# Remote-control dancing toy robot

## Who it is for
- Children from six up want a small humanoid robot that dances on command and can be posed between dances.
- It is sold under our label and put together by contract assemblers, by hand, with simple hand tools. It must open again for repair.
- Volume: 200,000 a year.

## What it does
- Slides, turns and dances on smooth floors at 0.15 to 0.25 m/s.
- Looks as if it steps: one foot leads the other by at least 15 mm, with soles flat and body upright.
- Obeys our 38 kHz infrared remote, supplied separately, from in front and up to 40° off to any side. It also answers a hand waved at its chest.
- Lights its face and plays at least 150 s of songs and speech.
- Head turns at least 40° each way, arms rise at least 120° forward and elbows bend at least 70°. All are set by hand and hold while it dances.

## Limits
- Standing with its arms down: at most 300 mm high, 190 mm wide and 110 mm deep.
- At most 450 g.
- Does not fall over on a 10° slope, whichever way it faces and however the arms are posed.

## Power
- 3.7 V nominal rechargeable supply, 2.2 W average draw, 1 hour of play.
- Full charge within 4 hours from our 5 V lead, which has a round 2.5 x 0.7 mm plug.

## Environment and standards
- Dry rooms indoors.
- EN IEC 62115 for electric toys.

## Design

## What the brief asks of the body

At the 450 g limit the robot weighs 4.4 N. Reaching 0.18 m/s in 0.2 s takes 0.45 x 0.18 / 0.2 = 0.41 N, so driving on the level is easy. The harder demands are a flat sole during each step and staying upright on 10°.

## Decisions

**1. Roll instead of walk.** A walking robot lifts a foot. With the feet 73 mm apart, each sole begins about 8 mm from the middle of the body, so the weight would have to shift sideways over one foot, which needs another powered axis. I put wheels in the feet. Each foot has two driven 24 mm wheels on one axle and a free roller under the toe, and neither foot leaves the floor.

**2. One motor in each foot.** A single motor cannot both turn and step. Two size 130 motors end to end are 50 mm long, and the pelvis is only 43.4 mm wide outside. They would also need drives through hip and knee. Each motor therefore lies across a foot, its axis 17 mm above the floor, where its mass helps stability.

**3. Four gear stages.** Each stage is 10:28 teeth, module 0.5, on 9.5 mm centres, so the ratio is 2.8⁴ = 61.
- Speed: 9,000 / 61.5 = 146 rpm, or 0.184 m/s at the running torque. Unloaded, the motor nears 9,000 / (1 - 0.7 / 2.3) = 12,900 rpm, which gives 0.26 m/s, or 0.30 m/s on a full cell. The controller must therefore pulse the bridges to stay below 0.25 m/s. Three such stages give 0.52 m/s and five give 0.07 m/s, both outside the range.
- Running torque at the axle: 0.0007 x 61.5 x 0.9⁴ = 0.028 N m, or 2.4 N at the tread of each foot.
- Stalled: 0.093 N m, or 7.7 N. The last mesh then carries 0.093 / 0.007 = 13 N.

The compound and output gears are acetal. The pinion is PA6, pressed on the motor shaft.

**4. A parallelogram for each leg.** A rigid leg swinging from the hip, 117.5 mm up, must tilt 3.7° to give half of the 15 mm lead. Over the 63.5 mm from wheels to toe roller, that lifts one end by 4 mm. A free ankle would leave the body unsupported. Instead, the thigh and an acetal link inside it form a parallelogram 38 mm long and 10 mm wide, which keeps the foot parallel to the torso. The hips swing ±15°, so the feet part by 2 x 38 x sin 15° = 19.7 mm. At stall the link carries 7.7 x 79.5 / 9.66 = 63 N, about 5 MPa across its eye.

**5. A rocker between the legs.** A hardened 3 mm rod pivots in the pelvis 9 mm above the hips, with its ends in slots of the thighs. As one leg goes forward, the other goes back. At stall each end carries 7.7 x 38 / 9 = 33 N. Over the 16 mm from sleeve to thigh this gives about 200 MPa, which is why the rod is steel.

**6. Skids under the heels.** I estimate the centre of mass at 105 mm up, over the hips. The wheels touch 16 mm behind it, so the robot would tip back at atan(16 / 105) = 8.7°, short of the target. A skid under each heel, 1.2 mm off the floor, catches it after about 2° and moves the support back to 52 mm. Moving the axle that far back would push the wheels out of the heel.

The worst case sets the skid's length: the robot is let go on 10° with its arms fully back. The arms move the centre of mass 2 x 24 x 50 x sin 60° / 390 = 5.3 mm back and 2 x 24 x 50 x (1 - cos 60°) / 390 = 3.1 mm up. Joint play, which I estimate at up to 1.6° of body pitch, adds 3 mm. Measured from the floor under the hips, the centre starts 108.1 x cos 10° - 5.3 x sin 10° = 105.5 mm up. To pass over the skids it must climb to √(43.7² + 106.9²) - 52 x sin 10° = 106.5 mm, so on these estimates even a swing that loses nothing stops short. Skids that ended with the heel, at 38 mm, would ask for only 104.4 mm, and the swing could carry the robot over. Forward, with the arms straight out, it tips only at about atan((47.5 - 9) / 111) = 19°, and sideways the wheels stand wider still. Behind the heel each skid is a tab 12 mm wide and 2 mm thick, which bears the whole weight at about 4 MPa.

**7. Poses held by rubber and clicks.** A 24 g arm with its centre 50 mm out needs 12 mN m. O-rings squeezed 20% give about 30 mN m at elbows and sideways shoulder joints. A plain plastic press fit would depend on a few hundredths of a millimetre and wear loose. The ring has 0.2 mm of squeeze to spend. For raising the arm, a twelve-toothed wheel clicks every 30° against an acetal strip.

**8. A torso split front and back.** Neck, shoulders and hips all turn in bores split by this one plane, so the limbs go into the back and the chest locks them. A left and right split would run through the chest sensor and the battery door.

**9. Eyes in the chest.** Two infrared emitters, 21 mm apart, light a waving hand. One 38 kHz receiver between them reads both hand and remote. A black hood shields it from the emitters, and its lens stands far enough forward to see 45° all round.

## Power and wiring

- A 0.6 Ah lithium cell holds 0.6 x 3.7 = 2.2 Wh. It has its own protection board and thermistor.
- Both motors stalled draw 2 A, already the full rating of the cell's plug, and sound and lamps can add 0.5 A. From a full cell at 4.2 V that makes 2 x 4.2 / 3.7 + 0.5 = 2.8 A. This is too much for the 2 A power switch, so the switch only works the gate of a transistor rated 4 A. Before release, the cell's plug and socket must also be rated for at least 2.8 A. A pair has to be found that fits the 9.5 mm between the cell and the wall of its bay.
- Each bridge is rated 1.8 A against 1 A of stall current. The controller is to cut a stall after half a second. If it fails, a held robot could overheat in a child's hands. A comparator on each motor's own shunt therefore cuts both motors once one has drawn over 0.7 A for a second, and they stay off until the power is switched off. A motor runs at 0.4 A, and stalls at 0.9 A even on 3.3 V. In that second a full cell gives it 4.2 x 1.1 = 5 J, which warms its 15 g by about 5 / (15 x 0.45) = 0.7 K. The cut-off is to be proved by test with the controller disabled.
- The voice chip holds 170 s.
- Motor leads run up the shin, past the knee and along an open slot in the hip shaft, with plugs fitted. The lamp wires pass through the hollow neck. The arms have no wires.

## Making 200,000 a year

- **Shells:** injection-moulded ABS halves, mostly 1.5 to 1.8 mm thick, with 1 to 1.5° of draft on the outer skins. Most need only a straight pull. Faces where the mould halves shut on each other lean 3 to 5°.
- **Visor:** moulded smoked polycarbonate.
- **Leg links, toe rollers, rocker sleeve and the larger gears:** moulded acetal, which runs on steel or ABS without oil.
- **Wheels:** moulded PP with stretched-on TPE tyres.
- **Axle:** cold-headed steel. Its 1.6 mm wheel seats pass the gear's 2 mm bore unharmed.
- **Rods:** cut from wire, knurled and hardened.
- **Shared pieces:** gearboxes, upper arms and thigh plates serve both sides.
- **Bought:** motors, cell, speaker, switch, sockets, O-rings, plain pins and 48 screws.

## Order of assembly

1. Load each gearbox with motor, pins, axle and gears. Screw it shut and press the wheels on.
2. Pass the motor's plug through the inner thigh half, screw on the hip shaft and close the thigh round its link.
3. Lay gearbox and thigh in the outer shin, push in the link pin, close the shin and add toe cap and roller.
4. Build each arm from the hand upward, then the head. Fit shroud, sensor board and flank plates to the chest.
5. Fit speaker, main board, link rod and rocker in the torso back. Slide the legs in from the sides, then lay in detent strips, arms and head.
6. Plug in the wires and close the chest with six screws from behind.
7. Plug in the cell and fit its door.

For service, the cell comes out through the door. The chest opens to free the head, arms and legs, which then open by their own screws.

## Check against the brief

| Target | Verdict |
|---|---|
| 300 x 190 x 110 mm | Met: 266 x 172 x 108 mm |
| 450 g | Estimated 390 g; to be weighed |
| 0.15 to 0.25 m/s | Not yet met: 0.184 m/s at the motor's loaded speed, but up to 0.30 m/s unloaded until the controller limits it |
| Feet 15 mm apart, soles flat | Met: 19.7 mm |
| Head 40°, arms 120°, elbows 70° | Met: 45°, 150°, 80° |
| Poses hold | 30 against 12 mN m at the O-rings; the click strip's hold after creep is still to be worked out; to be tested |
| Remote 40° off axis | 45° clear view; range to be tested |
| Hand wave | To be tested |
| 150 s of sound, lit face | Met: 170 s, lamps behind the visor |
| 1 hour at 2.2 W | Not shown: 2.22 Wh against 2.2 Wh leaves nothing for losses and ageing. Needs a larger cell; to be tested |
| Charge in 4 hours | 0.6 / 0.26 = 2.3 h plus the slow finish; to be tested. The socket takes the 2.5 x 0.7 mm plug |
| 10° slope | Open: with the arms fully back, only estimates keep it up, and narrowly. Centre of mass and play to be measured; to be tested in all poses |
| Hand assembly, shells reopen | Met: screws, and press fits for a small hand press; only trim plates and foam pads are glued. A wheel must be pulled off to open a gearbox |
| EN IEC 62115 | Not yet met: the cell's plug and socket must first be rated for a stall. Battery screw is captive; the rest to be tested |

The weak spots, of which I accept only the last two:
- A stall can overload the cell's plug and socket. The model still has the pair rated 2 A.
- The slope margin is small if the robot is let go on 10° with its arms fully back: 106.5 - 105.5 = 1 mm of height, which rests on my estimates of joint play and centre of mass. If the measured values use it up, the shoulder stops must end the backward swing before 60°.
- Driven without pause at 1.3 A, the cell lasts 0.6 / 1.3 = 0.46 h. The hour relies on pauses in the dances, and on a larger cell with a bay to suit.
- The receiver does not see a remote behind the robot.
- There is no brake or encoder. Moves are timed, so their length varies with floor and charge.

design.py (build123d, millimetres) builds the pieces and their assembly, and ends with product, the parts list, where each made piece names the folder of its shop programs. Its other words: bodies: what moves as one, the first standing still; joins: how the copies of a body hold; joints: a tree, each at 0 in the pose drawn; flexible: thin and springy; stops: copies that meet at the end of a range; loops: pins that close a linkage; couples: gears, screws, belts and cables; rolls: how it runs on the floor; cables: drawn only; order: each copy with the way it comes from, and how far; show: about six seconds of the product at work; along: threaded on before the wire is fixed; bends: pressed aside as the other moves; yearly: how many are made in a year; spec: the ratings, loads, sizes and flows of such a product; drives: what moves each axis. Part 1 of 3:

FILE: design.py
"""Remote-control dancing toy robot: moulded ABS shells, posable head and arms, and a geared wheel drive in each foot."""
import math
from bisect import bisect
from functools import cache
from itertools import accumulate

from build123d import *

# x is the robot's left, y its back, z up. Trunk and leg pieces keep their height above the floor as their own z.
# The shells are half shells: h is a height above the seam, along the mould's pull.

# Shells
WALL, THIN_WALL, DRAFT, RIB_DRAFT = 1.8, 1.5, 1.5, 0.6
LIP, LIP_INSET, REBATE_INSET = 1.0, 1.0, 0.85  # stepped seam
TIGHT, SNUG, RUN, PLAY = 0.02, 0.05, 0.1, 0.15  # fits, on the radius
LEAD_IN, RELIEF = 0.4, 0.5  # chamfer of a bore or peg; height of cuffs and welts
SHUT_DRAFT, ROOT_R = 5, 0.5  # lean of the faces on which a mould's halves shut; fillet at the root of a boss or ring

# Thread-forming screws 2.3 x 8 and 2.3 x 6, with their bosses and wells
SCREW_R, SCREW_LONG, SCREW_SHORT = 1.15, 8, 6
PILOT_R, PILOT_DEPTH, CLEAR_R, BOSS_R, PEG_R = 0.95, 16.5, 1.25, 2.5, 1.3
WELL_R, WELL_BOSS_R, WELL_FLOOR = 2.45, 3.6, 1.6
# The battery cover's screw is captive (EN IEC 62115): its neck slides in a hole smaller than its thread, which comes free in a pocket under the cover
CAPTIVE_LENGTH, CAPTIVE_THREAD, CAPTIVE_NECK_R, CAPTIVE_POCKET_R = 12, 5, 0.85, 1.6

# O-rings, squeezed 20%, give the posed joints their friction: dry at shoulders and elbows (30 mN m), greased at wrists and neck
RING_CORD, RING_PINCH, RING_ROOM, RING_GROOVE, PIVOT_R, WRIST_R = 1, 0.1, 0.8, 1.3, 2.5, 3.35
RING_LEAD_ANGLE, RING_LEAD_R, ELBOW_LEAD, SHOULDER_LEAD = 20, 0.2, 0.8, 0.5  # lead-in of a ring's bore (ISO 3601-2): angle, radius of its edges, lengths

# Axes
NECK_Z, NECK_R, NECK_SWING = 209.5, 7, 45
SHOULDER_X, SHOULDER_Z, SPLAY = 49, 197, 18
SHOULDER_RANGE, SPREAD_RANGE = (-60, 150), (-6, 40)
UPPER_ARM, FOREARM = 38, 32
ELBOW_POSE, ELBOW_BEND, WRIST_SWING = 15, 80, 90
HIP_Z, KNEE_Z, HIP_SWING = 117.5, 79.5, 15
THIGH_X, SHIN_X = 34.5, 36.5  # seams of the leg shells
LINK_Y, LINK_X, LINK_T, LINK_W, LINK_END, LINK_HUB_R, LINK_EYE_R = 10, 27.4, 4, 4.8, 32.4, 2.5, 3.2
LINK_PIN_R, LINK_PIN_LENGTH, LINK_PIN_X = 1.5, 24, 22.4  # a steel pin through both ears of the shin
ROCKER_Z, ROD_R, ROD_LENGTH = HIP_Z + 9, 1.5, 62

# Head. Rows are z, half width, depth to the front, depth to the back; panels give their +x side.
HELMET = [(209.7, 15, 11.5, 12), (211.5, 18, 15, 15.5), (215, 20.3, 18, 19), (221, 22, 21, 22), (230, 23, 22.5, 24), (240, 23.2, 23, 24.3),
          (246, 22.3, 22.3, 23.3), (251, 20.3, 20.3, 21), (256, 16.7, 16.5, 17.3), (260, 11.7, 11.5, 12.3), (262, 6.5, 6.5, 7)]
CREST = [(247.5, 7, 19, 18), (251.5, 8.6, 22.3, 22), (256, 10, 21.3, 20.3), (260.5, 10.4, 17.8, 16.5), (264, 9.8, 12.8, 11.5), (266, 8.3, 7, 6)]
MOUTH_GUARD = [(210.5, 11, 14.5), (212.5, 12.8, 19.5), (215.5, 13.8, 23.8), (221, 14.2, 25.3), (228, 14.5, 25.3)]
VISOR = [(9.8, 226.8), (15.8, 234), (16.3, 241), (14, 243), (6, 243.8)]
BROW = [(18.3, 229), (19.6, 243), (15.5, 247.3), (5, 249.5)]
CHEEK = [(11, 226), (13.3, 214.5), (17.3, 213.5), (19, 218), (18.7, 233), (16.8, 233.5)]
EAR_Z, EAR_R, EAR_X, EAR_DISC_R, EAR_STEM_R = 228.5, 12.5, 26, 8.7, 2.2
HEAD_SCREWS = [(-11, 248), (11, 248)]
VISOR_R, VISOR_CROWN, VISOR_EAR = 29, 22.6, 4.5
VISOR_POSTS, VISOR_SEAT = [(0, 247.8), (0, 222)], 14.5
WIRE_CLAMP = [(3, NECK_Z + 5), (3, NECK_Z + 6.1)]  # two ribs pinch the lamps' wires
NECK_FLANGE_R, NECK_FLANGE_Z, NECK_LUG, NECK_BORE_R = 9.5, (203.6, 205.7), (3, 14.5), 3.8

# Torso. Rows as for the head; facets are three places (x, z, h).
BREAST = [(155, 35, 25, 20), (164, 39, 27.5, 22), (173, 41.5, 29, 23), (184, 42, 28, 23.5), (194, 40, 25.3, 23), (201, 36.5, 22.5, 21), (205.5, 32, 20, 18.5), (208, 27.5, 18, 16)]
BELLY = [(136, 26, 18, 17), (144, 27, 19, 18), (152, 30, 20.3, 19), (162, 34.5, 22, 20), (177, 36, 23, 20.5)]
BELT = [(132.3, 29.3, 18.6, 17), (134, 30.2, 19.8, 18.5), (138, 30.2, 20.4, 19), (142, 28.4, 20, 18.8), (145, 25.5, 17, 16.5)]
BREAST_EDGE = [(9.8, 170.5), (16.8, 158), (38, 163), (50, 170), (50, 215)]
BREAST_FACETS = [((15.5, 173.5, 28.3), (31.5, 188, 21.8), (23, 166, 23.6)), ((14, 166, 26), (38, 178, 16.3), (18, 158, 23)), ((31.5, 188, 21.6), (25, 206, 15.3), (41, 186, 8))]
BREAST_PANEL, PANEL_RISE = [(16, 172), (31.5, 185), (26.5, 199.5), (22, 205)], 0.3
PELVIS_X = 21.7
PELVIS = [(9, 103.3), (PELVIS_X, 108.2), (PELVIS_X, 140)]
PELVIS_LEVELS = [(-3, -0.08), (9, 0.2), (15.5, 1.5), (18.8, 3.8)]  # h, set-back
COD_PLATE, COD_SHIELD = [(8.3, 108.3), (20.6, 115), (20.6, 134.5)], [(7.8, 112.5), (14.5, 119), (14.5, 131)]
COD_MARK = [(0.6, 119), (3.6, 115), (7.6, 119), (7.8, 126), (0.6, 126)]
BELT_PLATE, BELT_WING = [(19.6, 133), (11.3, 147.5), (6.8, 147.5), (4.4, 138.5)], [(21, 135), (28.3, 135), (26, 141), (17.5, 142.5)]
BELT_PLATE_H, BELT_HOLLOW = 22.8, [(4.6, 133.4), (18.9, 133.4), (10.8, 147), (7.1, 147)]
BUCKLE = [(9.7, 127), (12.8, 132), (9, 137.5)]
BELLY_PLATES = [([(4, 137), (4, 153)], 21.4), ([(5.5, 149), (14.3, 152), (14.8, 159.3)], 22.2), ([(6.3, 151.5), (8, 158.5), (13.3, 160), (8.6, 172)], 24)]
BADGE = [(3.4, 157.3), (4.3, 167.5)]
CHEST_STRIPE = [(5.3, 172.5), (8, 180), (7.6, 186), (10, 206.3), (6, 206.3), (5, 201)]
FLANK, FLANK_T = [(16, 151), (27, 145.8), (40, 143.5), (44, 162.2), (37.5, 162.2), (18.7, 157.7)], 1.4
FLANK_GAP = 0.25
FLANK_PEGS = [((21, 152.5), 12.5), ((27, 155.5), 9.5)]  # place, h of the tip
COLLAR_R, TORSO_TOP, NECK_RING_Z = 14.5, 208, 207.8
EYES, RECEIVER, EYE_R, EYE_MOUTH, RECEIVER_MOUTH = [(-10.5, 183), (10.5, 183)], (0, 182), 3.5, 27.9, 28.8
# The TSOP382 stands on its bent leads, with its lens at the chest's surface and 45 degrees free all round
RECEIVER_BODY, RECEIVER_TOP, RECEIVER_LEADS, RECEIVER_FACE, LENS_R, HOOD_T = (5, 6.95, 2.8), 2.5, 6.5, 26, 2, 1.2
HOOD_FRONT = RECEIVER_FACE + HOOD_T
SENSOR_POSTS, SHROUD_BACK = [(-17.5, 183), (17.5, 183)], 17.5
TORSO_SCREWS = [(x * s, z) for x, z in ((15.5, 200.5), (31.5, 170), (8, 110.6)) for s in (1, -1)]
ROCKER_SHELVES, ROCKER_PEG_R = [(ROCKER_Z - 5.8, ROCKER_Z - 4.3), (ROCKER_Z + 4.3, ROCKER_Z + 5.8)], 1.5
HIP_R, HIP_FLAT, HIP_FLANGE_R, HIP_FLANGE, HIP_COLLAR_X, HIP_BLOCK = 5, 3.5, 7, (15.3, 18.1), 18.3, (3, 11)
SPIGOT_R, SPIGOT_END, SPIGOT_BEARING = 2.8, 3, (4.2, 6.2)  # each hip shaft's second journal, near the middle of the pelvis
HIP_SCREW, HIP_SOCKET, HIP_THRUST_R, HIP_THRUST_X = (0, HIP_Z - 2.4), 2.8, 6.8, PELVIS_X + PLAY
HIP_WIRE_WAY, HIP_SLOT, PLUG_WINDOW = (0, HIP_Z + 3.7), 2.6, (-3.1, 3.1, HIP_Z + 0.2, HIP_Z + 5.1)  # the window passes a JST PHR-2, 5.8 x 4.5

# The back with its battery bay, speaker, switch and charge socket
BACK_PACK, BACK_Y, PACK_FOOT = [(16, 127.5), (25.2, 136.3), (26.5, 162), (26.5, 198), (22, 205.5)], 26, 6
BELT_CORNER = [(18.5, 131.6), (22, 135.1), (18.5, 135.1)]
CELL, CELL_X, CELL_Z, BAY_FLOOR = (37, 25, 7), -4.4, 179.5, 17.3  # a 702535 with its protection board and thermistor
BAY = (-23.6, 23.6, CELL_Z - 12.8, CELL_Z + 12.8)
CELL_SOCKET, PH_BODY, PH_MOUTH, PH_GRIP = (19.1, 160.2), (7.9, 7.6, 4.8), 6.25, 2  # JST S3B-PH-K: its mouth opens into the bay
COVER, COVER_T, COVER_SCREW = [(22, 161.6), (24, 163.6), (24, 193), (22, 195), (6.5, 195), (4.5, 203.2)], 1.6, (0, 198.3)
TONGUES, TONGUE_W = (-13.5, 13.5), 4.5
SPEAKER, SPEAKER_R, SPEAKER_T = (0, 149), 13.5, 5
GRILLE, GRILLE_R = [(0, 1), (4.5, 6), (9, 12)], 0.9  # radius and count of each ring
SWITCH, SWITCH_T, SWITCH_TRAVEL, SOCKET = (-18.7, 149.5), 5.5, 2.4, (18.7, 149.5)
BOARD_SEAT, BOARD_SCREWS, BOARD_PEGS = 17.5, [(-18.7, 159.3), (18.7, 155.9), (18.7, 140)], [(-18.7, 140)]
FOAM, FOAM_T = 14, 2.4

# Boards: width, height, centre z
BOARD_T, BOARD_HOLE_R, LEAD_HOLE_R = 1.2, 1.3, 0.45
MAIN_BOARD, SENSOR_BOARD, FACE_BOARD = (45, 28.5, 149.7), (43, 17, 181.5), (15, 34, 234.9)
LEAD_PITCH = 2.54
PLUGS = {"face": (-1, 160.5), "sensors": (-9.7, 160.5), "speaker": (-11.5, 138.7), "motor right": (2, 139), "motor left": (10, 139)}
PLUG_HEIGHT, PH_PITCH, ZH_PITCH, WIRE = 4.5, 2, 1.5, 1  # JST PH and ZH
SENSOR_PLUG, FACE_PADS, FACE_PITCH = (-9.7, 177), (0, 230), 3.6  # the lamps' wires are soldered clear of the visor's lower tab

# Arms: x outward along the shoulder's axis, z up along the arm
SHOULDER_FACE, SHOULDER_GAP = 13, 0.3
CAP = [(-SHOULDER_FACE, -20.5, 13.2, 11.5), (-7, -18.3, 13.5, 12.2), (0, -14.2, 13.2, 12.3), (6, -11, 11.5, 10.8), (10, -7.3, 7.6, 7.8), (12.3, -3.3, 3.3, 4)]  # x, z from, z to, depth
CAP_BALL = [(10.8, 4), (10.7, 9), (9.3, 13), (7, 15.6)]  # radius, h
CAP_DISC_R = 6
CAP_SCREWS = [(-8.8, -14.6), (-6.5, 9)]  # from behind
JOURNAL_R, SQUARE, DETENT_X, DETENT_W, DETENT_R, DETENT_DEPTH, DETENT_TEETH = 5.5, 7, -25.2, 3, 9, 1, 12
STOP_PIN_R, STOP_PIN_ORBIT = 2, 5.8
STRIP, STRIP_X, STRIP_SPAN, STRIP_GAP, STRIP_PRELOAD = (31, 3.6, 1.3), DETENT_X + 1.3, 28, 0.4, 0.35  # it lies behind the wheel, on two ledges of the back
ARM_HUB_R, ARM_HUB_Y, TRUNNION_Y = 5.5, 5.5, 10
ARM_NECK_X, ARM_NECK_Y, ELBOW_R, ELBOW_GAP, ELBOW_X = (3.8, 5.2), 5, 7.5, 7.8, 6
ELBOW_SPIGOT = 0.4  # the pivot's shoulder reaches so far into the ring's lead-in
ELBOW_FLOOR = ELBOW_X - ELBOW_SPIGOT - RING_GROOVE
ARM_BLOCK = [(ELBOW_GAP - UPPER_ARM, 9.7, 10.8), (-26, 9.7, 10.8), (-23.3, 9.4, 10.4), (-22, 8.3, 9.2)]  # z, half depth, half width
FOREARM_ROWS = [(-FOREARM, -7.8, 7.8, 7.6), (-27, -9.2, 9, 8.9), (-20, -11, 10.4, 10.7), (-13, -12, 11, 11.7), (-8.3, -11.3, 10.5, 11.2)]  # z, y from, y to, half width
FOREARM_PLATE = [(-9.4, -29.5), (-13.2, -15), (-12.4, -10), (-5, -10), (-5, -29.5)]
FOREARM_SCREWS = [(4.3, -14.8), (-2.8, -22)]
WRIST_WALL, WRIST_FLANGE_R, WRIST_FLANGE_T, WRIST_LUG = 2.8, 4.6, 2.3, (1.8, 6.3)
HAND_Y, FINGER_COUNT, KNUCKLE = 10.5, 4, (6, -19.5)
PALM = [(-7.5, -0.3), (3.5, -0.3), (8, -4.5), (10.2, -12), (9.4, -21), (2.3, -19.3), (2, -13.5), (-1.5, -10), (-7, -9), (-10.5, -5)]
FINGERS = [(9, -18), (8.8, -21.5), (4, -26.7), (-3.5, -29.9), (-10.3, -30.7), (-11.3, -26.3), (-5.5, -24.4), (0, -21.6), (2.7, -18.8), (3, -17)]
THUMB = [(-6, -1.8), (-12, -3.3), (-16.3, -9), (-17.1, -16), (-14.8, -21.8), (-10.4, -20.6), (-11.6, -16), (-11, -11.3), (-6, -7.5)]
HAND_PLATE, HAND_PLATE_Y = [(4.6, -1.9), (5.2, -1), (8.6, -4.2), (10.8, -11.8), (10.7, -14), (9, -14), (7, -5)], 7.5
THUMB_CREASES = [((-17.4, -8.5), (-10.2, -11.6)), ((-18.2, -16), (-10.8, -16))]
HAND_POCKET = [(-6.5, -2.6), (2.6, -2.6), (6.2, -5.7), (8.2, -12.2), (7.1, -20.8), (2.8, -25.1), (-3.9, -28), (-6.5, -28.3), (-6.7, -26.6), (1.2, -23.1), (4.4, -19.6), (3.9, -12.6), (-0.6, -8.1), (-6, -7.1), (-8, -4.8)]
THUMB_POCKET = [(-11.3, -5.2), (-14.6, -9.6), (-15.4, -15.8), (-14, -19.2), (-12.8, -18.8), (-13.3, -16), (-12.6, -10.5), (-10.8, -8.6)]

# Legs. Rows are z, y from, y to, width to the inner side, width to the outer side.
THIGH = [(86.8, -18.6, 17.8, 21, 17.2), (91, -18.8, 18.3, 21.5, 17.4), (98, -18.2, 18, 21.3, 16.2), (108, -17, 17.4, 19.5, 13.6), (117.5, -15.8, 16.5, 17, 10.8),
         (123, -13.8, 14.6, 15.3, 9), (127.5, -10.3, 10.8, 13.3, 7), (130, -6.3, 6.5, 10.5, 4.9), (131, -3.4, 3.4, 7.5, 3)]
THIGH_BEVEL, HIP_FACE, HIP_LEDGE_Z = ((-18.8, 91.3), (-9, 86.8)), 12.2, 105.5
THIGH_CUFF, SHIN_CUFF = (87.8, 94.6), (68, 74.8)
THIGH_PLATE, THIGH_SEAT, THIGH_PLATE_H = [(3, 97), (6.8, 101), (5.8, 121), (3, 125)], ((97, 15.2), (126, 6.8)), 4.6
THIGH_PEGS, THIGH_SCREWS = [(0, 105), (0, 117)], [(-8.5, 110.5), (2, 96)]
KNEE_R, KNEE_TONGUE, KNEE_LUG_R, KNEE_ENDS = 6.5, 10.5, 6.8, (26, 18)
SHIN = [(12, -24, 29, 24.3, 24.6), (26, -26, 29, 24.6, 24.8), (34, -25, 27.5, 24.4, 24.2), (41, -23.5, 26, 24, 23), (50, -20.5, 23, 23.3, 19), (57, -18.3, 20.3, 23, 16.2),
        (63, -17.5, 19, 22.8, 15.4), (69, -18.7, 19, 23, 16.2), (72, -19.5, 19.3, 23.2, 16.7), (75.8, -19, 18.5, 22.6, 16.2)]
SHIN_BEVEL = ((-19.5, 71.5), (-10, 75.8))
FOOT = [(2, -54.3, 36.6, 28.3), (4.5, -55.8, 37.7, 29.5), (9, -56, 38, 29.8), (15, -54.2, 37.3, 28.7), (21, -49.5, 35.5, 26), (26, -43.3, 33, 22.3), (30, -36.5, 29.5, 17.8), (33, -29, 24, 13), (34.5, -21, 16, 9)]
TOE_LINE, TOE_STEP = ((-24, 2), (-34, 31)), 0.3
TOE_DRAFT = 3  # the toe cap's mould shuts on the plane of this joint
WELT = [(45, 2.4), (45, 8), (-12, 8), (-14, 15), (-19, 17.5), (-21, 24), (-28.6, 27), (-30, 36), (-45, 36), (-45, 2.4)]  # round the sole and over the instep
ANKLE, ANKLE_R, ANKLE_X = (-2.5, 25), 13, 27.6
INSTEP_BLOCKS = [([(-28.3, 28), (-27.5, 39.5), (-25.5, 41.3), (-18, 41.3), (-18, 28)], 8.2), ([(-25.6, 24), (-24.6, 39), (-22.8, 40.6), (-16, 40.6), (-16, 24)], 15.3)]
SHIN_ARCH = [(-22, 30), (-20, 44), (-13, 54), (0, 58.5), (11, 55), (17.5, 46), (22, 30)]
SHIN_SCREWS = [(0, KNEE_Z), (-11, 63), (15.5, 47), (32.6, 8.5)]
TOE_SCREW, TOE_PEG = (-40.5, 14.5), (-36, 22)
NOSE, NOSE_T = [(-25.5, 10), (-42.5, 10), (-45.5, 14.5), (-38.3, 25.2), (-30, 26)], 1.8
ROLLER, ROLLER_W, ROLLER_PIN = (-47.5, 4.5), 5.5, 24  # its radius is its height
SOLE_WINDOW = (2.5, 26.5, 20.5)  # y from, y to, half width
SKID_Z, SKID_W = 1.2, 6  # height over the floor and half width of the skid under each heel
HEEL_SKID = [(29, 2.5), (33, SKID_Z), (52, SKID_Z), (52, 3.2), (41.5, 3.4), (39.5, 4.4), (37, 7)]  # it catches the robot as it rocks back on its wheels

# Wheel drive: four spur stages 10:28 of module 0.5, 61:1; x from the shin's seam
MODULE, PINION_TEETH, GEAR_TEETH, SHIFT, BACKLASH = 0.5, 10, 28, 0.3, 0.08
CENTRES, STAGE_RATIO = MODULE * (PINION_TEETH + GEAR_TEETH) / 2, GEAR_TEETH / PINION_TEETH
WHEEL_R, WHEEL_W, WHEEL_X, RIM_R, TYRE_STRETCH, TREAD_RIBS, AXLE_Y = 12, 5, 14.8, 9.5, 0.35, 24, 16
TRAIN_ANGLES = (105, 140, 190, 245)  # from the axle to each next shaft
GEAR_W, OUTPUT_W, PINION_W, STAGE_STEP, FIRST_STAGE_X = 2.2, 2.6, 3, 2.7, -12.4
PIN_R, PIN_LENGTH, PIN_STARTS, GEAR_POST_R = 1, 10, (-9.4, -12.1, -14.4), 1.9
WHEEL_SEAT_R, AXLE_COLLAR_R, AXLE_COLLAR_T = 0.8, 1.6, 0.8  # the knurled wheel seats are thin enough to pass the gear and the bearings
BOX_SEAM, BOX_DEPTH, BOX_R, BOX_NOSE, BOX_MOUNT = -7, 7.5, 9.3, (-13.3, 14.5), 14.5
BOX_SCREWS, BOX_PEGS = [(-12.4, 32.6), (15, 35), (4, 8.5)], [(7, 33), (-19.3, 13)]
MOTOR_R, MOTOR_FLAT, MOTOR_LENGTH, MOTOR_END, MOTOR_SHAFT, MOTOR_X, CRADLE = 10, 7.5, 25, 2, 9.5, -3.2, 13  # seat of a size 130 motor
MOTOR_CORNER_R, MOTOR_EDGE_R, MOTOR_GRIP, CRADLE_T = 2, 0.8, 2.3, 1.3  # corners and front edge of its drawn can, depth of the press seat, wall of the cradle
GATE_ORBIT, GATE_POCKET = 3.6, 0.5  # a pocket in each gear and roller keeps the gate's stub off its neighbours; the case's floor stands 0.8 off the output gear
MOTOR_RPM, MOTOR_TORQUES, MESH_EFFICIENCY = 9000, (0.0007, 0.0023), 0.9  # N m running and stalled


def mirrored(side):
    """The whole outline of a symmetric panel, from its +x side."""
    return [*side, *((-a, z) for a, z in reversed(side))]


def rectangle(a0, a1, z0, z1):
    return [(a0, z0), (a1, z0), (a1, z1), (a0, z1)]


def polar(r, angle, centre=(0, 0)):
    return centre[0] + r * math.cos(math.radians(angle)), centre[1] + r * math.sin(math.radians(angle))


def turned(points, angle, centre=(0, 0)):
    c, s = polar(1, angle)
    return [(centre[0] + a * c - z * s, centre[1] + a * s + z * c) for a, z in points]


def slope(angle):
    return math.tan(math.radians(angle))


def corners(outline):
    """Each corner of an outline, with the outward normals of the sides before and after it."""
    points = [Vector(p) for p in outline]
    sides = list(zip(points, points[1:] + points[:1]))
    sense = -1 if sum(p.cross(q).Z for p, q in sides) < -1e-6 else 1
    normals = [(q - p).normalized().cross(Vector(0, 0, sense)) for p, q in sides]
    return zip(points, normals[-1:] + normals[:-1], normals)


def spaced(rows, count, eased=True):
    """Rows at even steps along curves that pass through the given ones and never overshoot them."""
    steps = [math.hypot(b[0] - a[0], max(abs(v - u) for u, v in zip(a[1:], b[1:]))) for a, b in zip(rows, rows[1:])]
    rates = [[(v - u) / h for u, v in zip(a, b)] for a, b, h in zip(rows, rows[1:], steps)]
    slopes = [rates[0], *([2 * p * q / (p + q) if p * q > 0 else 0 for p, q in zip(a, b)] for a, b in zip(rates, rates[1:])), rates[-1]]
    run, out = [0, *accumulate(steps)], []
    for i in range(count):
        s = i * run[-1] / (count - 1)
        k = min(bisect(run, s), len(steps)) - 1
        t, h = (s - run[k]) / steps[k], steps[k]
        ends = zip(rows[k], rows[k + 1], *((slopes[k], slopes[k + 1]) if eased else (rates[k], rates[k])))
        out.append([(1 + 2 * t) * (1 - t) ** 2 * a + t * (1 - t) ** 2 * h * p + t * t * (3 - 2 * t) * b + t * t * (t - 1) * h * q for a, b, p, q in ends])
    return out


def shrunk(rows, inset):
    """The rows of the body that lies so far inside (outside, if negative)."""
    z0, z1, end, way = rows[0][0], rows[-1][0], max(inset, 0), math.copysign(1, inset)
    out = []
    for row in rows:
        z = z0 + end + (row[0] - z0) * (z1 - z0 - 2 * end) / (z1 - z0)
        near = [(r, math.sqrt(max(inset**2 - (r[0] - z) ** 2, 0))) for r in rows if abs(r[0] - z) <= abs(inset) + 1e-9]
        out.append([z, *(s * way * min(s * way * r[i] - d for r, d in near) for i, s in ((1, -1), (2, 1), (3, 1)))])
    return out


class Half:
    """One side of a parting plane. A place is (a, z) in that plane and a height h along the pull."""

    def __init__(self, pull, across, along=(0, 0, 1), origin=(0, 0, 0)):
        self.pull, self.across, self.along, self.origin = Vector(pull), Vector(across), Vector(along), Vector(origin)

    def at(self, a, z, h=0):
        return self.origin + self.across * a + self.along * z + self.pull * h

    def plane(self, h=0):
        return Plane(self.at(0, 0, h), x_dir=self.across, z_dir=self.pull)

    def facet(self, place, normal, inset=0):
        """The plane through a place, moved in by inset. Its normal points out of the piece."""
        out = (self.at(*normal) - self.origin).normalized()
        return Plane(self.at(*place) - out * inset, z_dir=out)

    def facet_through(self, p, q, r, inset=0):
        normal = (Vector(q) - Vector(p)).cross(Vector(r) - Vector(p))
        return self.facet(p, tuple(normal * math.copysign(1, normal.Z)), inset)

    def hull(self, rows, full, inset=0, draft=DRAFT, count=16):
        """A smooth, drafted body through rows (z, a from, a to, height), which runs a little past the parting. full: 2 an ellipse, 5 nearly square; a pair if the sides differ."""
        rows = spaced(rows, 400)
        middle, reach = (rows[0][0] + rows[-1][0]) / 2, (rows[-1][0] - rows[0][0]) / 2
        sections = []
        for z, a0, a1, high in spaced(shrunk(rows, inset) if inset else rows, count, eased=False):
            centre, half, fine = (a0 + a1) / 2, (a1 - a0) / 2, []
            for k in range(201):
                c, s = polar(1, k * 0.9)
                n = full[c > 0] if isinstance(full, tuple) else full
                r = (abs(c) ** n + abs(s) ** n) ** (-1 / n)
                fine.append((centre + r * c * (half - slope(draft) * r * s * high), r * s * high))
            run = [0, *accumulate(math.dist(p, q) for p, q in zip(fine, fine[1:]))]
            step, points = run[-1] / 14, []
            for k in range(15):
                i = min(bisect(run, k * step), 200) - 1
                t = (k * step - run[i]) / (run[i + 1] - run[i])
                points.append([u + (v - u) * t for u, v in zip(fine[i], fine[i + 1])])
            points = [*((a1 + slope(draft) * k * step, -k * step) for k in (2, 1)), *points, *((a0 - slope(draft) * k * step, -k * step) for k in (1, 2))]
            points = [self.at(a, z + slope(draft) * h * (middle - z) / reach, h) for a, h in points]
            sections.append(Wire([Edge.make_spline(points, parameters=list(range(len(points)))), Edge.make_line(points[-1], points[0])]))
        return Solid.make_loft(sections)

    def pad(self, outline, levels, inset=0, radius=0):
        """A block over an outline, through levels of (height, set-back). With a radius, the outline is the path of a circle's centre."""
        wires = []
        for k, (h, back) in enumerate(levels):
            h, grow = h - inset * (k > 0) * (1 if k == len(levels) - 1 else 0.45), radius - back - inset
            spot = lambda p: self.at(p.X, p.Y, h)
            if radius:
                arcs = [[spot(p + way * grow) for way in (m, (m + n).normalized() if (m + n).length > 1e-6 else m.rotate(Axis.Z, 90), n)] for p, m, n in corners(outline)]
                wires.append(Wire([e for a, b in zip(arcs, arcs[1:] + arcs[:1]) for e in (Edge.make_three_point_arc(*a), Edge.make_line(a[2], b[0]))]))
            else:
                wires.append(Wire.make_polygon([spot(p + (m + n) * (grow / (1 + m.dot(n)))) for p, m, n in corners(outline)]))
        return Solid.make_loft(wires, ruled=True)

    def prism(self, outline, h0, h1, draft=DRAFT, inset=0, radius=0):
        """An outline drawn from h0 to h1. It has its size at h0, and narrows toward h1 by the draft."""
        return self.pad(outline, [(h0, 0), (h1, abs(h1 - h0) * slope(draft))], inset, radius)

    def panel(self, outline, top, bevel, inset=0, foot=5):
        """An armour panel with a bevelled edge."""
        back = (top - bevel - foot) * slope(DRAFT)
        return self.pad(outline, [(foot, -back), (top - bevel, 0), (top, bevel)], inset)

    def rib(self, outline, h0=0, h1=40, radius=0):
        """A rib with its free end at h0, thicker toward the wall."""
        return self.prism(outline, h0, h1, -RIB_DRAFT, radius=radius)

    def post(self, spot, r, h0, h1, draft=0):
        """A round post or hole with radius r at h0, narrower toward h1 by the draft."""
        base, length = Plane(self.at(*spot, h0), x_dir=self.across, z_dir=self.pull * (h1 - h0)), abs(h1 - h0)
        return Solid.make_cone(r, r - length * slope(draft), length, base) if draft else Solid.make_cylinder(r, length, base)

    def boss(self, spot, r, h0=0, h1=40):
        return self.post(spot, r, h0, h1, -RIB_DRAFT)

    def pilot(self, spot, h0, h1):
        """The hole for a thread-forming screw that comes from h0."""
        return self.post(spot, PILOT_R, h0, h1, RIB_DRAFT)

    def dome(self, spot, profile):
        """A turned boss along the pull, from (radius, height) points."""
        points = [(0, profile[0][1]), *profile, (0, profile[-1][1])]
        return Solid.revolve(Face(Wire.make_polygon([self.at(spot[0], spot[1] - r, h) for r, h in points])), 360, Axis(self.at(*spot), self.pull))

    def mouth(self, spot, r, h, way=1, size=LEAD_IN):
        """The lead-in of a hole that opens at h and runs that way along the pull."""
        return self.dome(spot, [(r + size + 0.1, h - 0.1 * way), (r - 0.1, h + (size + 0.1) * way)])

    def barrel(self, spot, angle, profile):
        """A turned body whose axis lies in the parting plane, from (distance along, radius) points."""
        points = [(profile[0][0], 0), *profile, (profile[-1][0], 0)] if profile[0][1] else profile
        face = Face(Wire.make_polygon([self.at(*polar(s, angle, spot), -r) for s, r in points]))
        return Solid.revolve(face, 360, Axis(self.at(*spot), self.at(*polar(1, angle)) - self.origin))

    def saddle(self, spot, angle, r, s0, s1):
        """Half a bearing bore in the parting plane, with straight sides where it passes the lip."""
        place = lambda side, h: self.at(*polar(side, angle + 90, polar(s0, angle, spot)), h)
        mouth = [place(r, 0), place(r + 0.2, -3), place(-r - 0.2, -3), place(-r, 0)]
        outline = Wire([Edge.make_three_point_arc(mouth[3], place(0, r), mouth[0]), *(Edge.make_line(p, q) for p, q in zip(mouth, mouth[1:]))])
        return Solid.extrude(Face(outline), self.at(*polar(s1 - s0, angle)) - self.origin)

    def layer(self, h0, h1):
        return self.post((0, 0), 400, h0, h1)

    def ring_seat(self, spot, r, h, floor, lead):
        """The bore for an O-ring, which opens at h with a rounded lead-in of that length."""
        way, flare = math.copysign(1, floor - h), r + lead * slope(RING_LEAD_ANGLE)
        profile = [(flare + 0.3, h - way), (flare + 0.3, h), (flare, h), (r, h + way * lead), (r, floor)]
        with BuildPart() as seat:
            add(self.dome(spot, profile))
            fillet([e for e in creases(seat.part, 10) if e.is_interior], RING_LEAD_R)
        return seat.part

    def level(self, edge):
        """How high an edge reaches."""
        return max((edge @ t - self.origin).dot(self.pull) for t in (0, 0.5, 1))

    def bevel(self, line, inset=0, draft=1):
        """The drafted plane through two places of the parting. Its normal points to the left of the line."""
        (a0, z0), (a1, z1) = line
        return self.facet((a0, z0, 0), (z0 - z1, a1 - a0, math.dist(*line) * slope(draft)), inset)

    def height(self, body, spot):
        """How high a body reaches over a place."""
        return max(((p - self.origin).dot(self.pull) for p, _ in body.find_intersection_points(Axis(self.at(*spot, -20), self.pull))), default=0)


FRONT, BACK = Half((0, -1, 0), (1, 0, 0)), Half((0, 1, 0), (1, 0, 0))
OUTER, INNER = Half((1, 0, 0), (0, 1, 0)), Half((-1, 0, 0), (0, 1, 0))
UP, DOWN = Half((0, 0, 1), (1, 0, 0), (0, 1, 0)), Half((0, 0, -1), (1, 0, 0), (0, 1, 0))
COVER_SIDE, CASE_SIDE = (Half(h.pull, h.across, origin=(BOX_SEAM, 0, 0)) for h in (INNER, OUTER))
SHAFTS = list(accumulate(TRAIN_ANGLES, lambda at, angle: polar(CENTRES, angle, at), initial=(AXLE_Y, WHEEL_R)))  # axle, three pins, motor
AXLE, GEAR_PINS, MOTOR = SHAFTS[0], SHAFTS[1:4], SHAFTS[4]
STAGES = [FIRST_STAGE_X + STAGE_STEP * k for k in (3, 2, 1, 0)]  # where the large wheel on each shaft begins
OUTPUT_X = STAGES[1] + GEAR_W + PINION_W - OUTPUT_W  # the output gear ends flush with its pinion


def trunk_rows(rows, half):
    return [(z, -w, w, depths[half is BACK]) for z, w, *depths in rows]


def limb_rows(rows, half):
    return [(z, y0, y1, widths[half is OUTER]) for z, y0, y1, *widths in rows]


def overlap(body, *others):
    with BuildPart() as common:
        add(body)
        for other in others:
            add(other, mode=Mode.INTERSECT)
    return common.part


def creases(body, least=20):
    """The edges at which two faces meet at more than that angle."""
    faces = {}
    for face in body.faces():
        for edge in face.edges():
            faces.setdefault(edge, []).append(face)
    return ShapeList(e for e, pair in faces.items() if len(pair) == 2 and pair[0].normal_at(e @ 0.5).get_angle(pair[1].normal_at(e @ 0.5)) > least)


def pebble(block, radius):
    """A convex block of flat faces with all its edges and corners rounded: its faces are moved in by the radius, and the core is grown again."""
    with BuildPart() as part:
        add(Solid.from_bounding_box(block.bounding_box()))
        for face in block.faces():
            split(bisect_by=Plane(face.center(), z_dir=face.normal_at()).offset(-radius), keep=Keep.BOTTOM)
        offset(amount=radius, kind=Kind.ARC)
    return part.part


def rounded(half, body, radius, above=0):
    """A body whose edges are rounded where they rise above a height."""
    with BuildPart() as part:
        add(body)
        fillet([e for e in creases(part.part) if half.level(e) > above], radius)
    return part.part


def coved(half, body, inset):
    """A body of a skin. Where it is the room inside the wall, its edges are the shell's inside corners, and have a radius of half the wall."""
    return rounded(half, body, WALL / 2) if inset == WALL else body


def roots(half, body, h):
    """The inside corners in which ribs, bosses and walls stand on the flat face at h."""
    return ShapeList(e for e in creases(body) if abs(half.level(e) - h) < 0.01 and abs((e @ 0 - e @ 0.5).dot(half.pull)) < 0.01 and e.is_interior)


def other_hand(piece):
    with BuildPart() as part:
        add(piece)
        mirror(about=Plane.YZ, mode=Mode.REPLACE)
    return part.part


def half_shell(half, skin, wall=WALL, seam=None, pilots=(), wells=(), meet=LIP, ribs=(), slots=()):
    """A skin less its room, with ribs and screw bosses. Pilot bosses cross the seam by meet and seat in the other half's well bosses.
    seam: "lip" or "rebate". Slots open the wall, and leave the ribs and bosses in them standing."""
    with BuildPart() as room:
        add([skin(half, wall), *slots])
        add([*ribs, *(half.boss(p, BOSS_R, -meet) for p in pilots), *(half.boss(p, WELL_BOSS_R) for p in wells)], mode=Mode.SUBTRACT)
    with BuildPart() as shell:
        add(skin(half, 0))
        split(bisect_by=half.plane())
        if seam == "lip":
            add(overlap(skin(half, LIP_INSET), half.layer(0.1 - LIP, 0.3)))
        if seam == "rebate":
            add(overlap(skin(half, REBATE_INSET), half.layer(-0.5, LIP)), mode=Mode.SUBTRACT)
        add(room.part, mode=Mode.SUBTRACT)
        if pilots:
            add([half.boss(p, BOSS_R, -meet, 0.5) for p in pilots])
            add([half.pilot(p, -meet - 0.5, min(max(half.height(skin(half, wall), p) - 0.4, SCREW_LONG - WELL_FLOOR - meet + 0.55), PILOT_DEPTH - meet)) for p in pilots], mode=Mode.SUBTRACT)
        for p in wells:
            add([half.post(p, WELL_R, meet + WELL_FLOOR, 40, -RIB_DRAFT), half.post(p, CLEAR_R, -1, meet + 2)] + [half.post(p, BOSS_R + 0.1, -1, meet)] * (not seam), mode=Mode.SUBTRACT)
    return shell.part


# The skins. Each gives one half of a link's outside, or the body that lies inset below it.


@cache
def helmet(half, inset):
    return half.hull(trunk_rows(HELMET, half), 2.3, inset)


@cache
def head_skin(half, inset):
    ear = [(12, 0), (12, EAR_R + 0.6 - inset), (EAR_X - 2 - inset / 2, EAR_R - inset), (EAR_X - 0.25 - inset, EAR_R - 2.3 - inset / 2), (EAR_X - inset, 0)]
    low, high = NECK_FLANGE_Z
    with BuildPart() as skin:
        add(helmet(half, inset))
        add(half.hull(trunk_rows(CREST, half), 4, inset, count=10))
        add([half.barrel((0, EAR_Z), angle, ear) for angle in (0, 180)])
        add(half.barrel((0, 0), 90, [(low + inset, 0), (low + inset + 0.15, NECK_R - inset), (NECK_Z + 3, NECK_R - inset), (NECK_Z + 3, 0)]))
        if half is FRONT:
            add(half.hull([(z, -w, w, h) for z, w, h in MOUTH_GUARD], 3.2, inset, count=10))
        if not inset:
            add(half.barrel((0, 0), 90, [(low + 0.3, 0), (low + 0.45, NECK_FLANGE_R), (high - 0.15, NECK_FLANGE_R), (high, 0)]))
        if half is FRONT and not inset:
            add(overlap(helmet(half, -1.1), half.prism(mirrored(BROW), 7, 30)))
            add([overlap(helmet(half, -2), half.prism([(s * x, z) for x, z in CHEEK], 5, 30, 2)) for s in (1, -1)])
    return skin.part


def shoulder_spots(side, points):
    """Places in the shoulder's frame, as x and z of the torso."""
    return [(side * x, z) for x, z in turned(points, SPLAY, (SHOULDER_X, SHOULDER_Z))]


@cache
def chest(half, inset):
    return half.hull(trunk_rows(BREAST, half), 2.8, inset, count=12)


def breast(half, inset):
    out, up = polar(1, SPLAY)
    with BuildPart() as plate:
        add(chest(half, inset))
        for s in (1, -1):
            split(bisect_by=half.facet((*shoulder_spots(s, [(-SHOULDER_FACE - SHOULDER_GAP, 0)])[0], 0), (s * out, up, slope(1)), inset), keep=Keep.BOTTOM)
            for facet in BREAST_FACETS if half is FRONT else []:
                split(bisect_by=half.facet_through(*((s * x, z, h) for x, z, h in facet), inset), keep=Keep.BOTTOM)
        add(half.pad(mirrored(BREAST_EDGE), [(-12, -0.3), (35, 0.9)], inset), mode=Mode.INTERSECT)
    return plate.part


@cache
def belly(half, inset):
    return half.hull(trunk_rows(BELLY, half), 2.8, inset, count=8)


@cache
def belt(half, inset):
    return half.hull(trunk_rows(BELT, half), 3.2, inset, count=8)


@cache
def torso_skin(half, inset):
    with BuildPart() as skin:
        trunk, pelvis = [breast(half, inset), belly(half, inset), belt(half, inset)], half.pad(mirrored(PELVIS), PELVIS_LEVELS, inset)
        if half is BACK:
            pack = half.panel(mirrored(BACK_PACK), BACK_Y, 2.5, inset, foot=PACK_FOOT)
            if inset == WALL:
                pelvis, pack = pebble(pelvis, WALL / 2), overlap(pebble(half.panel(mirrored(BACK_PACK), BACK_Y, 2.5, inset, foot=0), WALL / 2), half.layer(PACK_FOOT, 40))
            add([*(coved(half, body, inset) for body in trunk), pelvis])
            add(pack)
        else:
            add([*trunk, pelvis])
            add([half.panel(mirrored(COD_PLATE), 21, 1.5, inset, foot=8), half.panel(mirrored(COD_SHIELD), 23, 1.6, inset, foot=14),
                 half.panel(mirrored(BUCKLE), 24.2, 1, inset, foot=13), half.panel(mirrored(BELLY_PLATES[-1][0]), BELLY_PLATES[-1][1], 0.7, inset, foot=16)])
            add([half.pad([(s * x, z) for x, z in BELT_HOLLOW], [(12, -0.2), (BELT_PLATE_H, 0)], inset) for s in (1, -1)] if inset else half.panel(mirrored(BELT_PLATE), BELT_PLATE_H, 0.9, foot=12))
        if not inset:
            add(half.barrel((0, 0), 90, [(TORSO_TOP - 1, 0), (TORSO_TOP - 1, COLLAR_R + 1), (NECK_Z - 0.3, COLLAR_R - 0.5), (NECK_Z, 0)]))
        if half is FRONT and not inset:
            add([half.panel(mirrored(BADGE), 25.2, 0.6, foot=23), *(half.panel(mirrored(o), top, 0.7, foot=17) for o, top in BELLY_PLATES[:-1])])
            add([half.prism([(s * x, z) for x, z in COD_MARK], 22, 23.4) for s in (1, -1)])
            add([overlap(belt(half, -0.7), half.prism([(s * x, z) for x, z in BELT_WING], 5, 25)) for s in (1, -1)])
            add(overlap(breast(half, -PANEL_RISE), half.prism(mirrored(BREAST_PANEL), 12, 35)))
            add(overlap(chest(half, -PANEL_RISE - RELIEF), half.prism(mirrored(CHEST_STRIPE), 15, 35)))
    return skin.part


@cache
def cap_skin(half, inset):
    top = CAP_BALL[-1][1]
    with BuildPart() as skin:
        with BuildSketch(Plane.YZ):
            with BuildLine():
                rim = Spline([(half.pull.Y * (h - inset * k / 3), r - inset * (1 - k / 6)) for k, (r, h) in enumerate(CAP_BALL)])
                Polyline(rim @ 1, ((rim @ 1).X, 0), ((rim @ 0).X, 0), rim @ 0)
            make_face()
        revolve(axis=Axis.Y)
        add(Half(half.pull, (0, 0, 1), (1, 0, 0)).hull(CAP, 2.6, inset, draft=1, count=12))
        if not inset:
            add(half.dome((0, 0), [(CAP_DISC_R - 0.3, top - 0.5), (CAP_DISC_R + 0.2, top + 0.1)]), mode=Mode.SUBTRACT)
            add(half.dome((0, 0), [(CAP_DISC_R - 1.2, top - 1), (CAP_DISC_R - 1.5, top), (CAP_DISC_R - 3, top + 0.5)]))
    return skin.part


@cache
def upper_arm_skin(half, inset):
    neck, hub, y = ARM_NECK_X[half is OUTER], ARM_HUB_R - inset, ARM_HUB_Y - inset
    with BuildPart() as skin:
        add(half.hull([(z, -d, d, w) for z, d, w in ARM_BLOCK], 4, inset, draft=1, count=8))
        add(half.pad(rectangle(-ARM_NECK_Y, ARM_NECK_Y, -27, 2), [(-2, -0.05), (neck - 1.5, 0.06), (neck, 1.5)], inset))
        add(half.barrel((0, 0), 0, [(-y, 0), (0.1 - y, hub), (y - 0.1, hub), (y, 0)]))
        add(half.pad([(0, -UPPER_ARM), (0, 3.5 - UPPER_ARM)], [(-2, -0.15), (10.3, 0.1), (11.8, 1.3)], inset, ELBOW_R))
        if not inset:
            add(half.barrel((0, 0), 0, [(-TRUNNION_Y, PIVOT_R - 0.4), (0.4 - TRUNNION_Y, PIVOT_R), (TRUNNION_Y - 0.4, PIVOT_R), (TRUNNION_Y, PIVOT_R - 0.4)]))
            add(half.barrel((0, 0), 90, [(-22.8, 0), (-22.8, 7), (-21.2, 6.8), (-20.6, 5.6), (-20.5, 0)]))
            add(half.dome((0, -UPPER_ARM), [(5, 11), (4.6, 12.4)]))
    return skin.part


@cache
def forearm_skin(half, inset):
    with BuildPart() as skin:
        add(half.hull(FOREARM_ROWS, 3.4, inset, draft=1, count=8))
        add(half.prism([(0, 0), (0, -6)], -2, ELBOW_X, 1, inset, ELBOW_R - 0.2))
        if not inset:
            add(half.pad(FOREARM_PLATE, [(-2, -0.05), (4.8, 0.12), (6.8, 1.6)]))
            add(half.prism([(6, -9), (9.4, -9), (9.4, ELBOW_GAP), (7.7, ELBOW_GAP), (6, 3)], -1, 2.8, 1))  # elbow point, the stop at straight
    return skin.part


def thigh_seat(inset=0):
    (z0, h0), (z1, h1) = THIGH_SEAT
    return OUTER.facet((0, z0, h0), (0, h0 - h1, z1 - z0), inset)


def thigh_hull(half, inset):
    return half.hull(limb_rows(THIGH, half), (2.5, 3.4), inset, count=18)


@cache
def thigh_skin(half, inset):
    with BuildPart() as skin:
        add(thigh_hull(half, inset))
        if not inset:
            add(overlap(thigh_hull(half, -RELIEF), half.prism(rectangle(-30, 30, *THIGH_CUFF), -1, 30)))
        split(bisect_by=half.bevel(THIGH_BEVEL[::-1], inset), keep=Keep.BOTTOM)
        if half is INNER:
            with BuildPart(mode=Mode.SUBTRACT):  # room for the pelvis
                add(half.layer(HIP_FACE - inset, 40))
                split(bisect_by=half.facet((0, HIP_LEDGE_Z, HIP_FACE), (0, 1, slope(30)), inset), keep=Keep.TOP)
        else:
            split(bisect_by=thigh_seat(inset), keep=Keep.BOTTOM)
        add(half.prism([(0, KNEE_Z), (0, KNEE_Z + 10)], -3, KNEE_TONGUE, 1, inset, KNEE_R))
    return skin.part


@cache
def foot(half, inset):
    return half.hull(FOOT, (2.5, 4.2), inset, draft=1)


@cache
def shin(half, inset):
    return half.hull(limb_rows(SHIN, half), 2.7, inset)


def knee_fork(half):
    """How far the lug on this side stands from the shin's seam."""
    return KNEE_TONGUE + 0.2 + (THIGH_X - SHIN_X) * half.pull.X


@cache
def shin_skin(half, inset):
    end = KNEE_ENDS[half is OUTER]
    with BuildPart() as boot:
        add(foot(half, inset))
        if not inset:
            add(overlap(foot(half, -RELIEF), half.prism(WELT, -1, 35)))
            add(half.prism(HEEL_SKID, -1, SKID_W))
        split(bisect_by=half.bevel(TOE_LINE, inset, TOE_DRAFT), keep=Keep.BOTTOM)
    with BuildPart() as calf:
        add(shin(half, inset))
        if not inset:
            add(overlap(shin(half, -RELIEF), half.prism(rectangle(-30, 30, *SHIN_CUFF), -1, 30)))
        split(bisect_by=half.bevel(SHIN_BEVEL, inset), keep=Keep.BOTTOM)  # bevel under the knee
    ankle = half.dome(ANKLE, [(ANKLE_R + 0.6 - inset, 12), (ANKLE_R - inset, ANKLE_X - 2 - inset / 2), (ANKLE_R - 2.6 - inset / 2, ANKLE_X - inset)])
    lug = half.pad([(0, KNEE_Z), (0, KNEE_Z - 4)], [(-3, -0.3), (end - 1.5, 0), (end, 1.5)], inset, KNEE_LUG_R)
    with BuildPart() as skin:
        for body in (boot.part, calf.part, ankle, lug):
            add(coved(half, body, inset))
        if not inset:
            add([half.dome(ANKLE, [(6, ANKLE_X - 0.6), (6.7, ANKLE_X + 0.1)])], mode=Mode.SUBTRACT)
            add([half.dome(ANKLE, [(5, ANKLE_X - 1), (4.6, ANKLE_X), (3, ANKLE_X + 0.4)]), half.prism(NOSE, -1, NOSE_T),
                 half.prism([(4, KNEE_Z), (4, KNEE_Z - 4), (LINK_Y, KNEE_Z - 4), (LINK_Y, KNEE_Z)], -1, knee_fork(half) + 2.6, 1, radius=3.9),  # ear for the link's pin
                 *(half.pad(outline, [(-3, -0.1), (width - 1.2, 0.2), (width, 1.4)]) for outline, width in INSTEP_BLOCKS)])
            fillet(roots(half, skin.part, NOSE_T), WALL / 2)
            with BuildPart():  # arched shin guard
                with BuildSketch(Plane.XZ.offset(4)):
                    with BuildLine():
                        edge = Spline(SHIN_ARCH)
                        Line(edge @ 1, edge @ 0)
                    make_face()
                extrude(amount=30)
                add(shin(half, -RELIEF), mode=Mode.INTERSECT)
    return skin.part


@cache
def toe_skin(half, inset):
    with BuildPart() as skin:
        add(foot(half, inset + TOE_STEP))
        split(bisect_by=half.bevel(TOE_LINE, 3 if inset else -0.1, TOE_DRAFT), keep=Keep.TOP)
        if not inset:
            add(half.dome(ROLLER, [(3.6, -1), (3.5, 6.3), (2.2, 7.5)]))  # cheek beside the roller
    return skin.part


def motor_seat(grow, h0, h1, draft):
    """The section of a 130 motor with its rounded corners, grown all round. It has its size at h0, and narrows toward h1 by the draft."""
    with BuildPart() as seat:
        for h, out in ((h0, grow), (h1, grow - abs(h1 - h0) * slope(draft))):
            with BuildSketch(Plane(CASE_SIDE.at(*MOTOR, h), x_dir=CASE_SIDE.across, z_dir=CASE_SIDE.pull)) as section:
                Circle(MOTOR_R + out)
                Rectangle(2 * (MOTOR_FLAT + out), 3 * MOTOR_R, mode=Mode.INTERSECT)
                fillet(section.vertices(), MOTOR_CORNER_R + out)
        loft(ruled=True)
    return seat.part


@cache
def gearbox_skin(half, inset):
    with BuildPart() as skin:
        add(rounded(half, half.prism([*SHAFTS[:4], BOX_NOSE], -2, BOX_DEPTH, 1, inset, BOX_R), 1.5 * THIN_WALL - inset))
        if inset < 1:
            add([half.post(p, WELL_BOSS_R + 0.3 - inset, -2, BOX_DEPTH - inset, 1) for p in BOX_SCREWS[:2]])
    return skin.part


# Head


def head_notches(half):
    return [half.saddle((0, 0), 90, NECK_BORE_R, 180, NECK_Z - 2), *(half.saddle((0, EAR_Z), angle, EAR_STEM_R + SNUG, 20, 55) for angle in (0, 180))]


def make_head_front():
    (low, high), (width, reach) = NECK_FLANGE_Z, NECK_LUG
    lug = mirrored([(width + 0.2, 1 - NECK_R), (width, width - reach), (0.2, 0.2 - reach)])  # its slants meet the torso's stops face on
    with BuildPart() as part:
        add(half_shell(FRONT, head_skin, seam="lip", pilots=HEAD_SCREWS, ribs=[FRONT.rib(mirrored(WIRE_CLAMP), 0.8 * WIRE - LIP), *(FRONT.boss(p, BOSS_R, VISOR_SEAT) for p in VISOR_POSTS)]))
        add(overlap(FRONT.prism(rectangle(-5, 5, low + 0.35, high - 0.2), reach + 1, NECK_R, -RIB_DRAFT), UP.prism(lug, low, high, 0)))
        add([FRONT.prism(mirrored(VISOR), 12, 30, -1), *(FRONT.pilot(p, VISOR_SEAT - 1, FRONT.height(head_skin(FRONT, 0), p) - WALL) for p in VISOR_POSTS), *head_notches(FRONT)], mode=Mode.SUBTRACT)
    return part.part


def make_head_back():
    with BuildPart() as part:
        add(half_shell(BACK, head_skin, seam="rebate", wells=HEAD_SCREWS, ribs=[BACK.rib(mirrored(WIRE_CLAMP), 0.5)]))
        add(head_notches(BACK), mode=Mode.SUBTRACT)
    return part.part

def make_visor():
    top, bottom, back = VISOR[-1][1], VISOR[0][1], VISOR_SEAT - THIN_WALL
    with BuildPart() as part:
        with BuildSketch(Plane.XY.offset(bottom - 1)):
            with Locations((0, VISOR_R - VISOR_CROWN)):
                Circle(VISOR_R)
                Circle(VISOR_R - THIN_WALL, mode=Mode.SUBTRACT)
        extrude(amount=top - bottom + 2)
        add([FRONT.prism(rectangle(-VISOR_EAR, VISOR_EAR, *span), back, VISOR_CROWN - 1, -1) for span in ((top - 1.4, top), (bottom, bottom + 1.4))])
        add(FRONT.pad(mirrored(VISOR), [(back, 0.1), (VISOR_CROWN + 1, 0.25)]), mode=Mode.INTERSECT)
        for (x, z), root in zip(VISOR_POSTS, (top - 1, bottom + 1)):
            add(FRONT.prism(rectangle(0.5 - VISOR_EAR, VISOR_EAR - 0.5, *sorted((root, z + math.copysign(3, z - root)))), back, VISOR_SEAT))
            add(FRONT.post((x, z), CLEAR_R, back - 1, VISOR_SEAT + 1), mode=Mode.SUBTRACT)
    return part.part


def make_ear_disc():
    with BuildPart() as part:
        with BuildSketch(Plane.XZ):
            with BuildLine():
                rim = Polyline((0, 2.3), (0, -WALL - 1.5), (4, -WALL - 1.4), (4, -WALL - 0.2), (EAR_STEM_R, -WALL - 0.15), (EAR_STEM_R, 0), (EAR_DISC_R, 0.1), (EAR_DISC_R, 1))
                RadiusArc((EAR_DISC_R, 1), (0, 2.3), -30)
            make_face()
        revolve(axis=Axis.Z)
    return part.part


# Torso


def strip_spots(side, reach, z0, z1):
    """A band along a detent strip, so far to each side of its middle."""
    return shoulder_spots(side, rectangle(STRIP_X - reach, STRIP_X + reach, z0, z1))


def torso_ribs(half):
    """What both halves carry: inner bearings of the shoulders, both bearings of each hip and shelves of the rocker."""
    inner = DETENT_X + DETENT_W + 0.4
    ribs = [half.rib(rectangle(-4.5, 4.5, *span)) for span in ROCKER_SHELVES]
    for s in (1, -1):
        ribs.append(half.rib(shoulder_spots(s, rectangle(inner, inner + 1.3, -8.4, 8.4))))
        ribs.append(half.rib(rectangle(s * HIP_COLLAR_X, s * (PELVIS_X - 1), HIP_Z - 9, HIP_Z + 6.3)))
        ribs.append(half.rib(rectangle(*(s * x for x in SPIGOT_BEARING), TORSO_SCREWS[-1][1], ROCKER_SHELVES[0][1])))
    return ribs


def rod_seat(x0, x1, play):
    """A slot in the back, down which the link rod drops."""
    half = ROD_R + play - TIGHT
    return BACK.prism(rectangle(x0, x1, HIP_Z - half, HIP_Z + half), LINK_Y + ROD_R + play, 1.5, -3)


def torso_notches(half):
    notches = [half.saddle((0, 0), 90, NECK_R + PLAY, TORSO_TOP - 3.2, TORSO_TOP + 30)]
    for s, angle in ((1, 0), (-1, 180)):
        wall = (s * (HIP_COLLAR_X - 2), s * 70)
        notches.append(half.saddle((s * SHOULDER_X, SHOULDER_Z), angle + s * SPLAY, JOURNAL_R + PLAY, DETENT_X + 2, 25))
        notches.append(half.saddle((0, HIP_Z), angle, HIP_R + RUN, HIP_COLLAR_X - 2, 70))
        notches.append(half.prism(rectangle(*wall, ROCKER_Z - ROD_R - 0.25, ROCKER_Z + ROD_R + 0.25), 4.2, -3, -3))
        if half is BACK:
            notches.append(rod_seat(*wall, TIGHT))
    return notches


def torso_seats(half):
    return [half.saddle((0, 0), 90, ROCKER_PEG_R + RUN, ROCKER_SHELVES[0][0] - 0.6, ROCKER_SHELVES[1][1] + 0.6),
            half.saddle((0, 0), 90, NECK_R + RING_ROOM, NECK_RING_Z - RING_GROOVE / 2, NECK_RING_Z + RING_GROOVE / 2),
            *(half.saddle((0, HIP_Z), angle, SPIGOT_R + RUN, SPIGOT_END, SPIGOT_BEARING[1] + 1) for angle in (0, 180))]


def receiver_outline(grow):
    """The receiver with its bent leads, seen from the front."""
    (x, z), half = RECEIVER, LEAD_PITCH + 0.3 + grow
    return rectangle(x - half, x + half, z - RECEIVER_LEADS - 0.3 - grow, z + RECEIVER_TOP + grow)


def hood_relief():
    """The room for the receiver's hood in the chest's wall."""
    return FRONT.prism(receiver_outline(HOOD_T + 0.4), HOOD_FRONT + PLAY, 24, -DRAFT)


def make_torso_front():
    stop = NECK_LUG[1] * math.sin(math.radians(NECK_SWING)) + 0.1
    block = HIP_BLOCK[1] * math.sin(math.radians(HIP_SWING)) + HIP_BLOCK[0] * math.cos(math.radians(HIP_SWING)) + SNUG
    finger, tip = rectangle(-1, 1, HIP_Z - 1.4, HIP_Z + 1.4), ROD_R + SNUG - LINK_Y  # it keeps the link rod in its seats
    ribs = [*torso_ribs(FRONT), FRONT.rib(finger, tip), FRONT.rib(rectangle(-0.8, 0.8, HIP_Z, ROCKER_SHELVES[0][1] - 0.5), 2.5), *(FRONT.boss(p, BOSS_R, SHROUD_BACK + THIN_WALL) for p in SENSOR_POSTS)]
    for s in (1, -1):
        ribs += [FRONT.rib(rectangle(s * HIP_FLANGE[0], s * (PELVIS_X - 1.2), HIP_Z + way * block, HIP_Z + way * (block + thick)), 6) for way, thick in ((1, 2.4), (-1, 5))]  # stops of the hip's block
        ribs.append(FRONT.rib(rectangle(s * stop, s * (stop + 2.2), NECK_FLANGE_Z[0] + 0.2, TORSO_TOP - 1), 3))
        ribs += [FRONT.boss((s * x, z), PEG_R + 1.2, h) for (x, z), h in FLANK_PEGS]
    with BuildPart() as part:
        add(half_shell(FRONT, torso_skin, seam="lip", pilots=TORSO_SCREWS, ribs=ribs))
        add(FRONT.rib(finger, tip, 0.5))
        add([*torso_notches(FRONT), *torso_seats(FRONT)], mode=Mode.SUBTRACT)
        add([*(FRONT.post(p, EYE_R + 0.15, 23, 32, RIB_DRAFT) for p in (*EYES, RECEIVER)), FRONT.prism(eye_bar(0.15), 23, 32, 0)], mode=Mode.SUBTRACT)
        add(hood_relief(), mode=Mode.SUBTRACT)
        add([*(FRONT.pilot(p, SHROUD_BACK + 1, 25.2) for p in SENSOR_POSTS), *(FRONT.post((s * x, z), PEG_R + SNUG, h - 1, 25) for (x, z), h in FLANK_PEGS for s in (1, -1))], mode=Mode.SUBTRACT)
    return part.part


def socket_notch():
    """The way for the cell's socket through the bay's lower wall."""
    x, half = CELL_SOCKET[0], PH_BODY[0] / 2 + 0.2
    return BACK.prism(rectangle(x - half, x + half, BAY[2] - 2, BAY[2] + 0.3), BOARD_SEAT + PH_BODY[2] + 0.3, BAY_FLOOR - 2, -3)


def battery_bay(grow=0):
    """The cell's bay with its rounded corners, grown all round."""
    return pebble(BACK.prism(rectangle(*BAY), BAY_FLOOR - grow, 40, -1, -grow), THIN_WALL / 2 + grow)
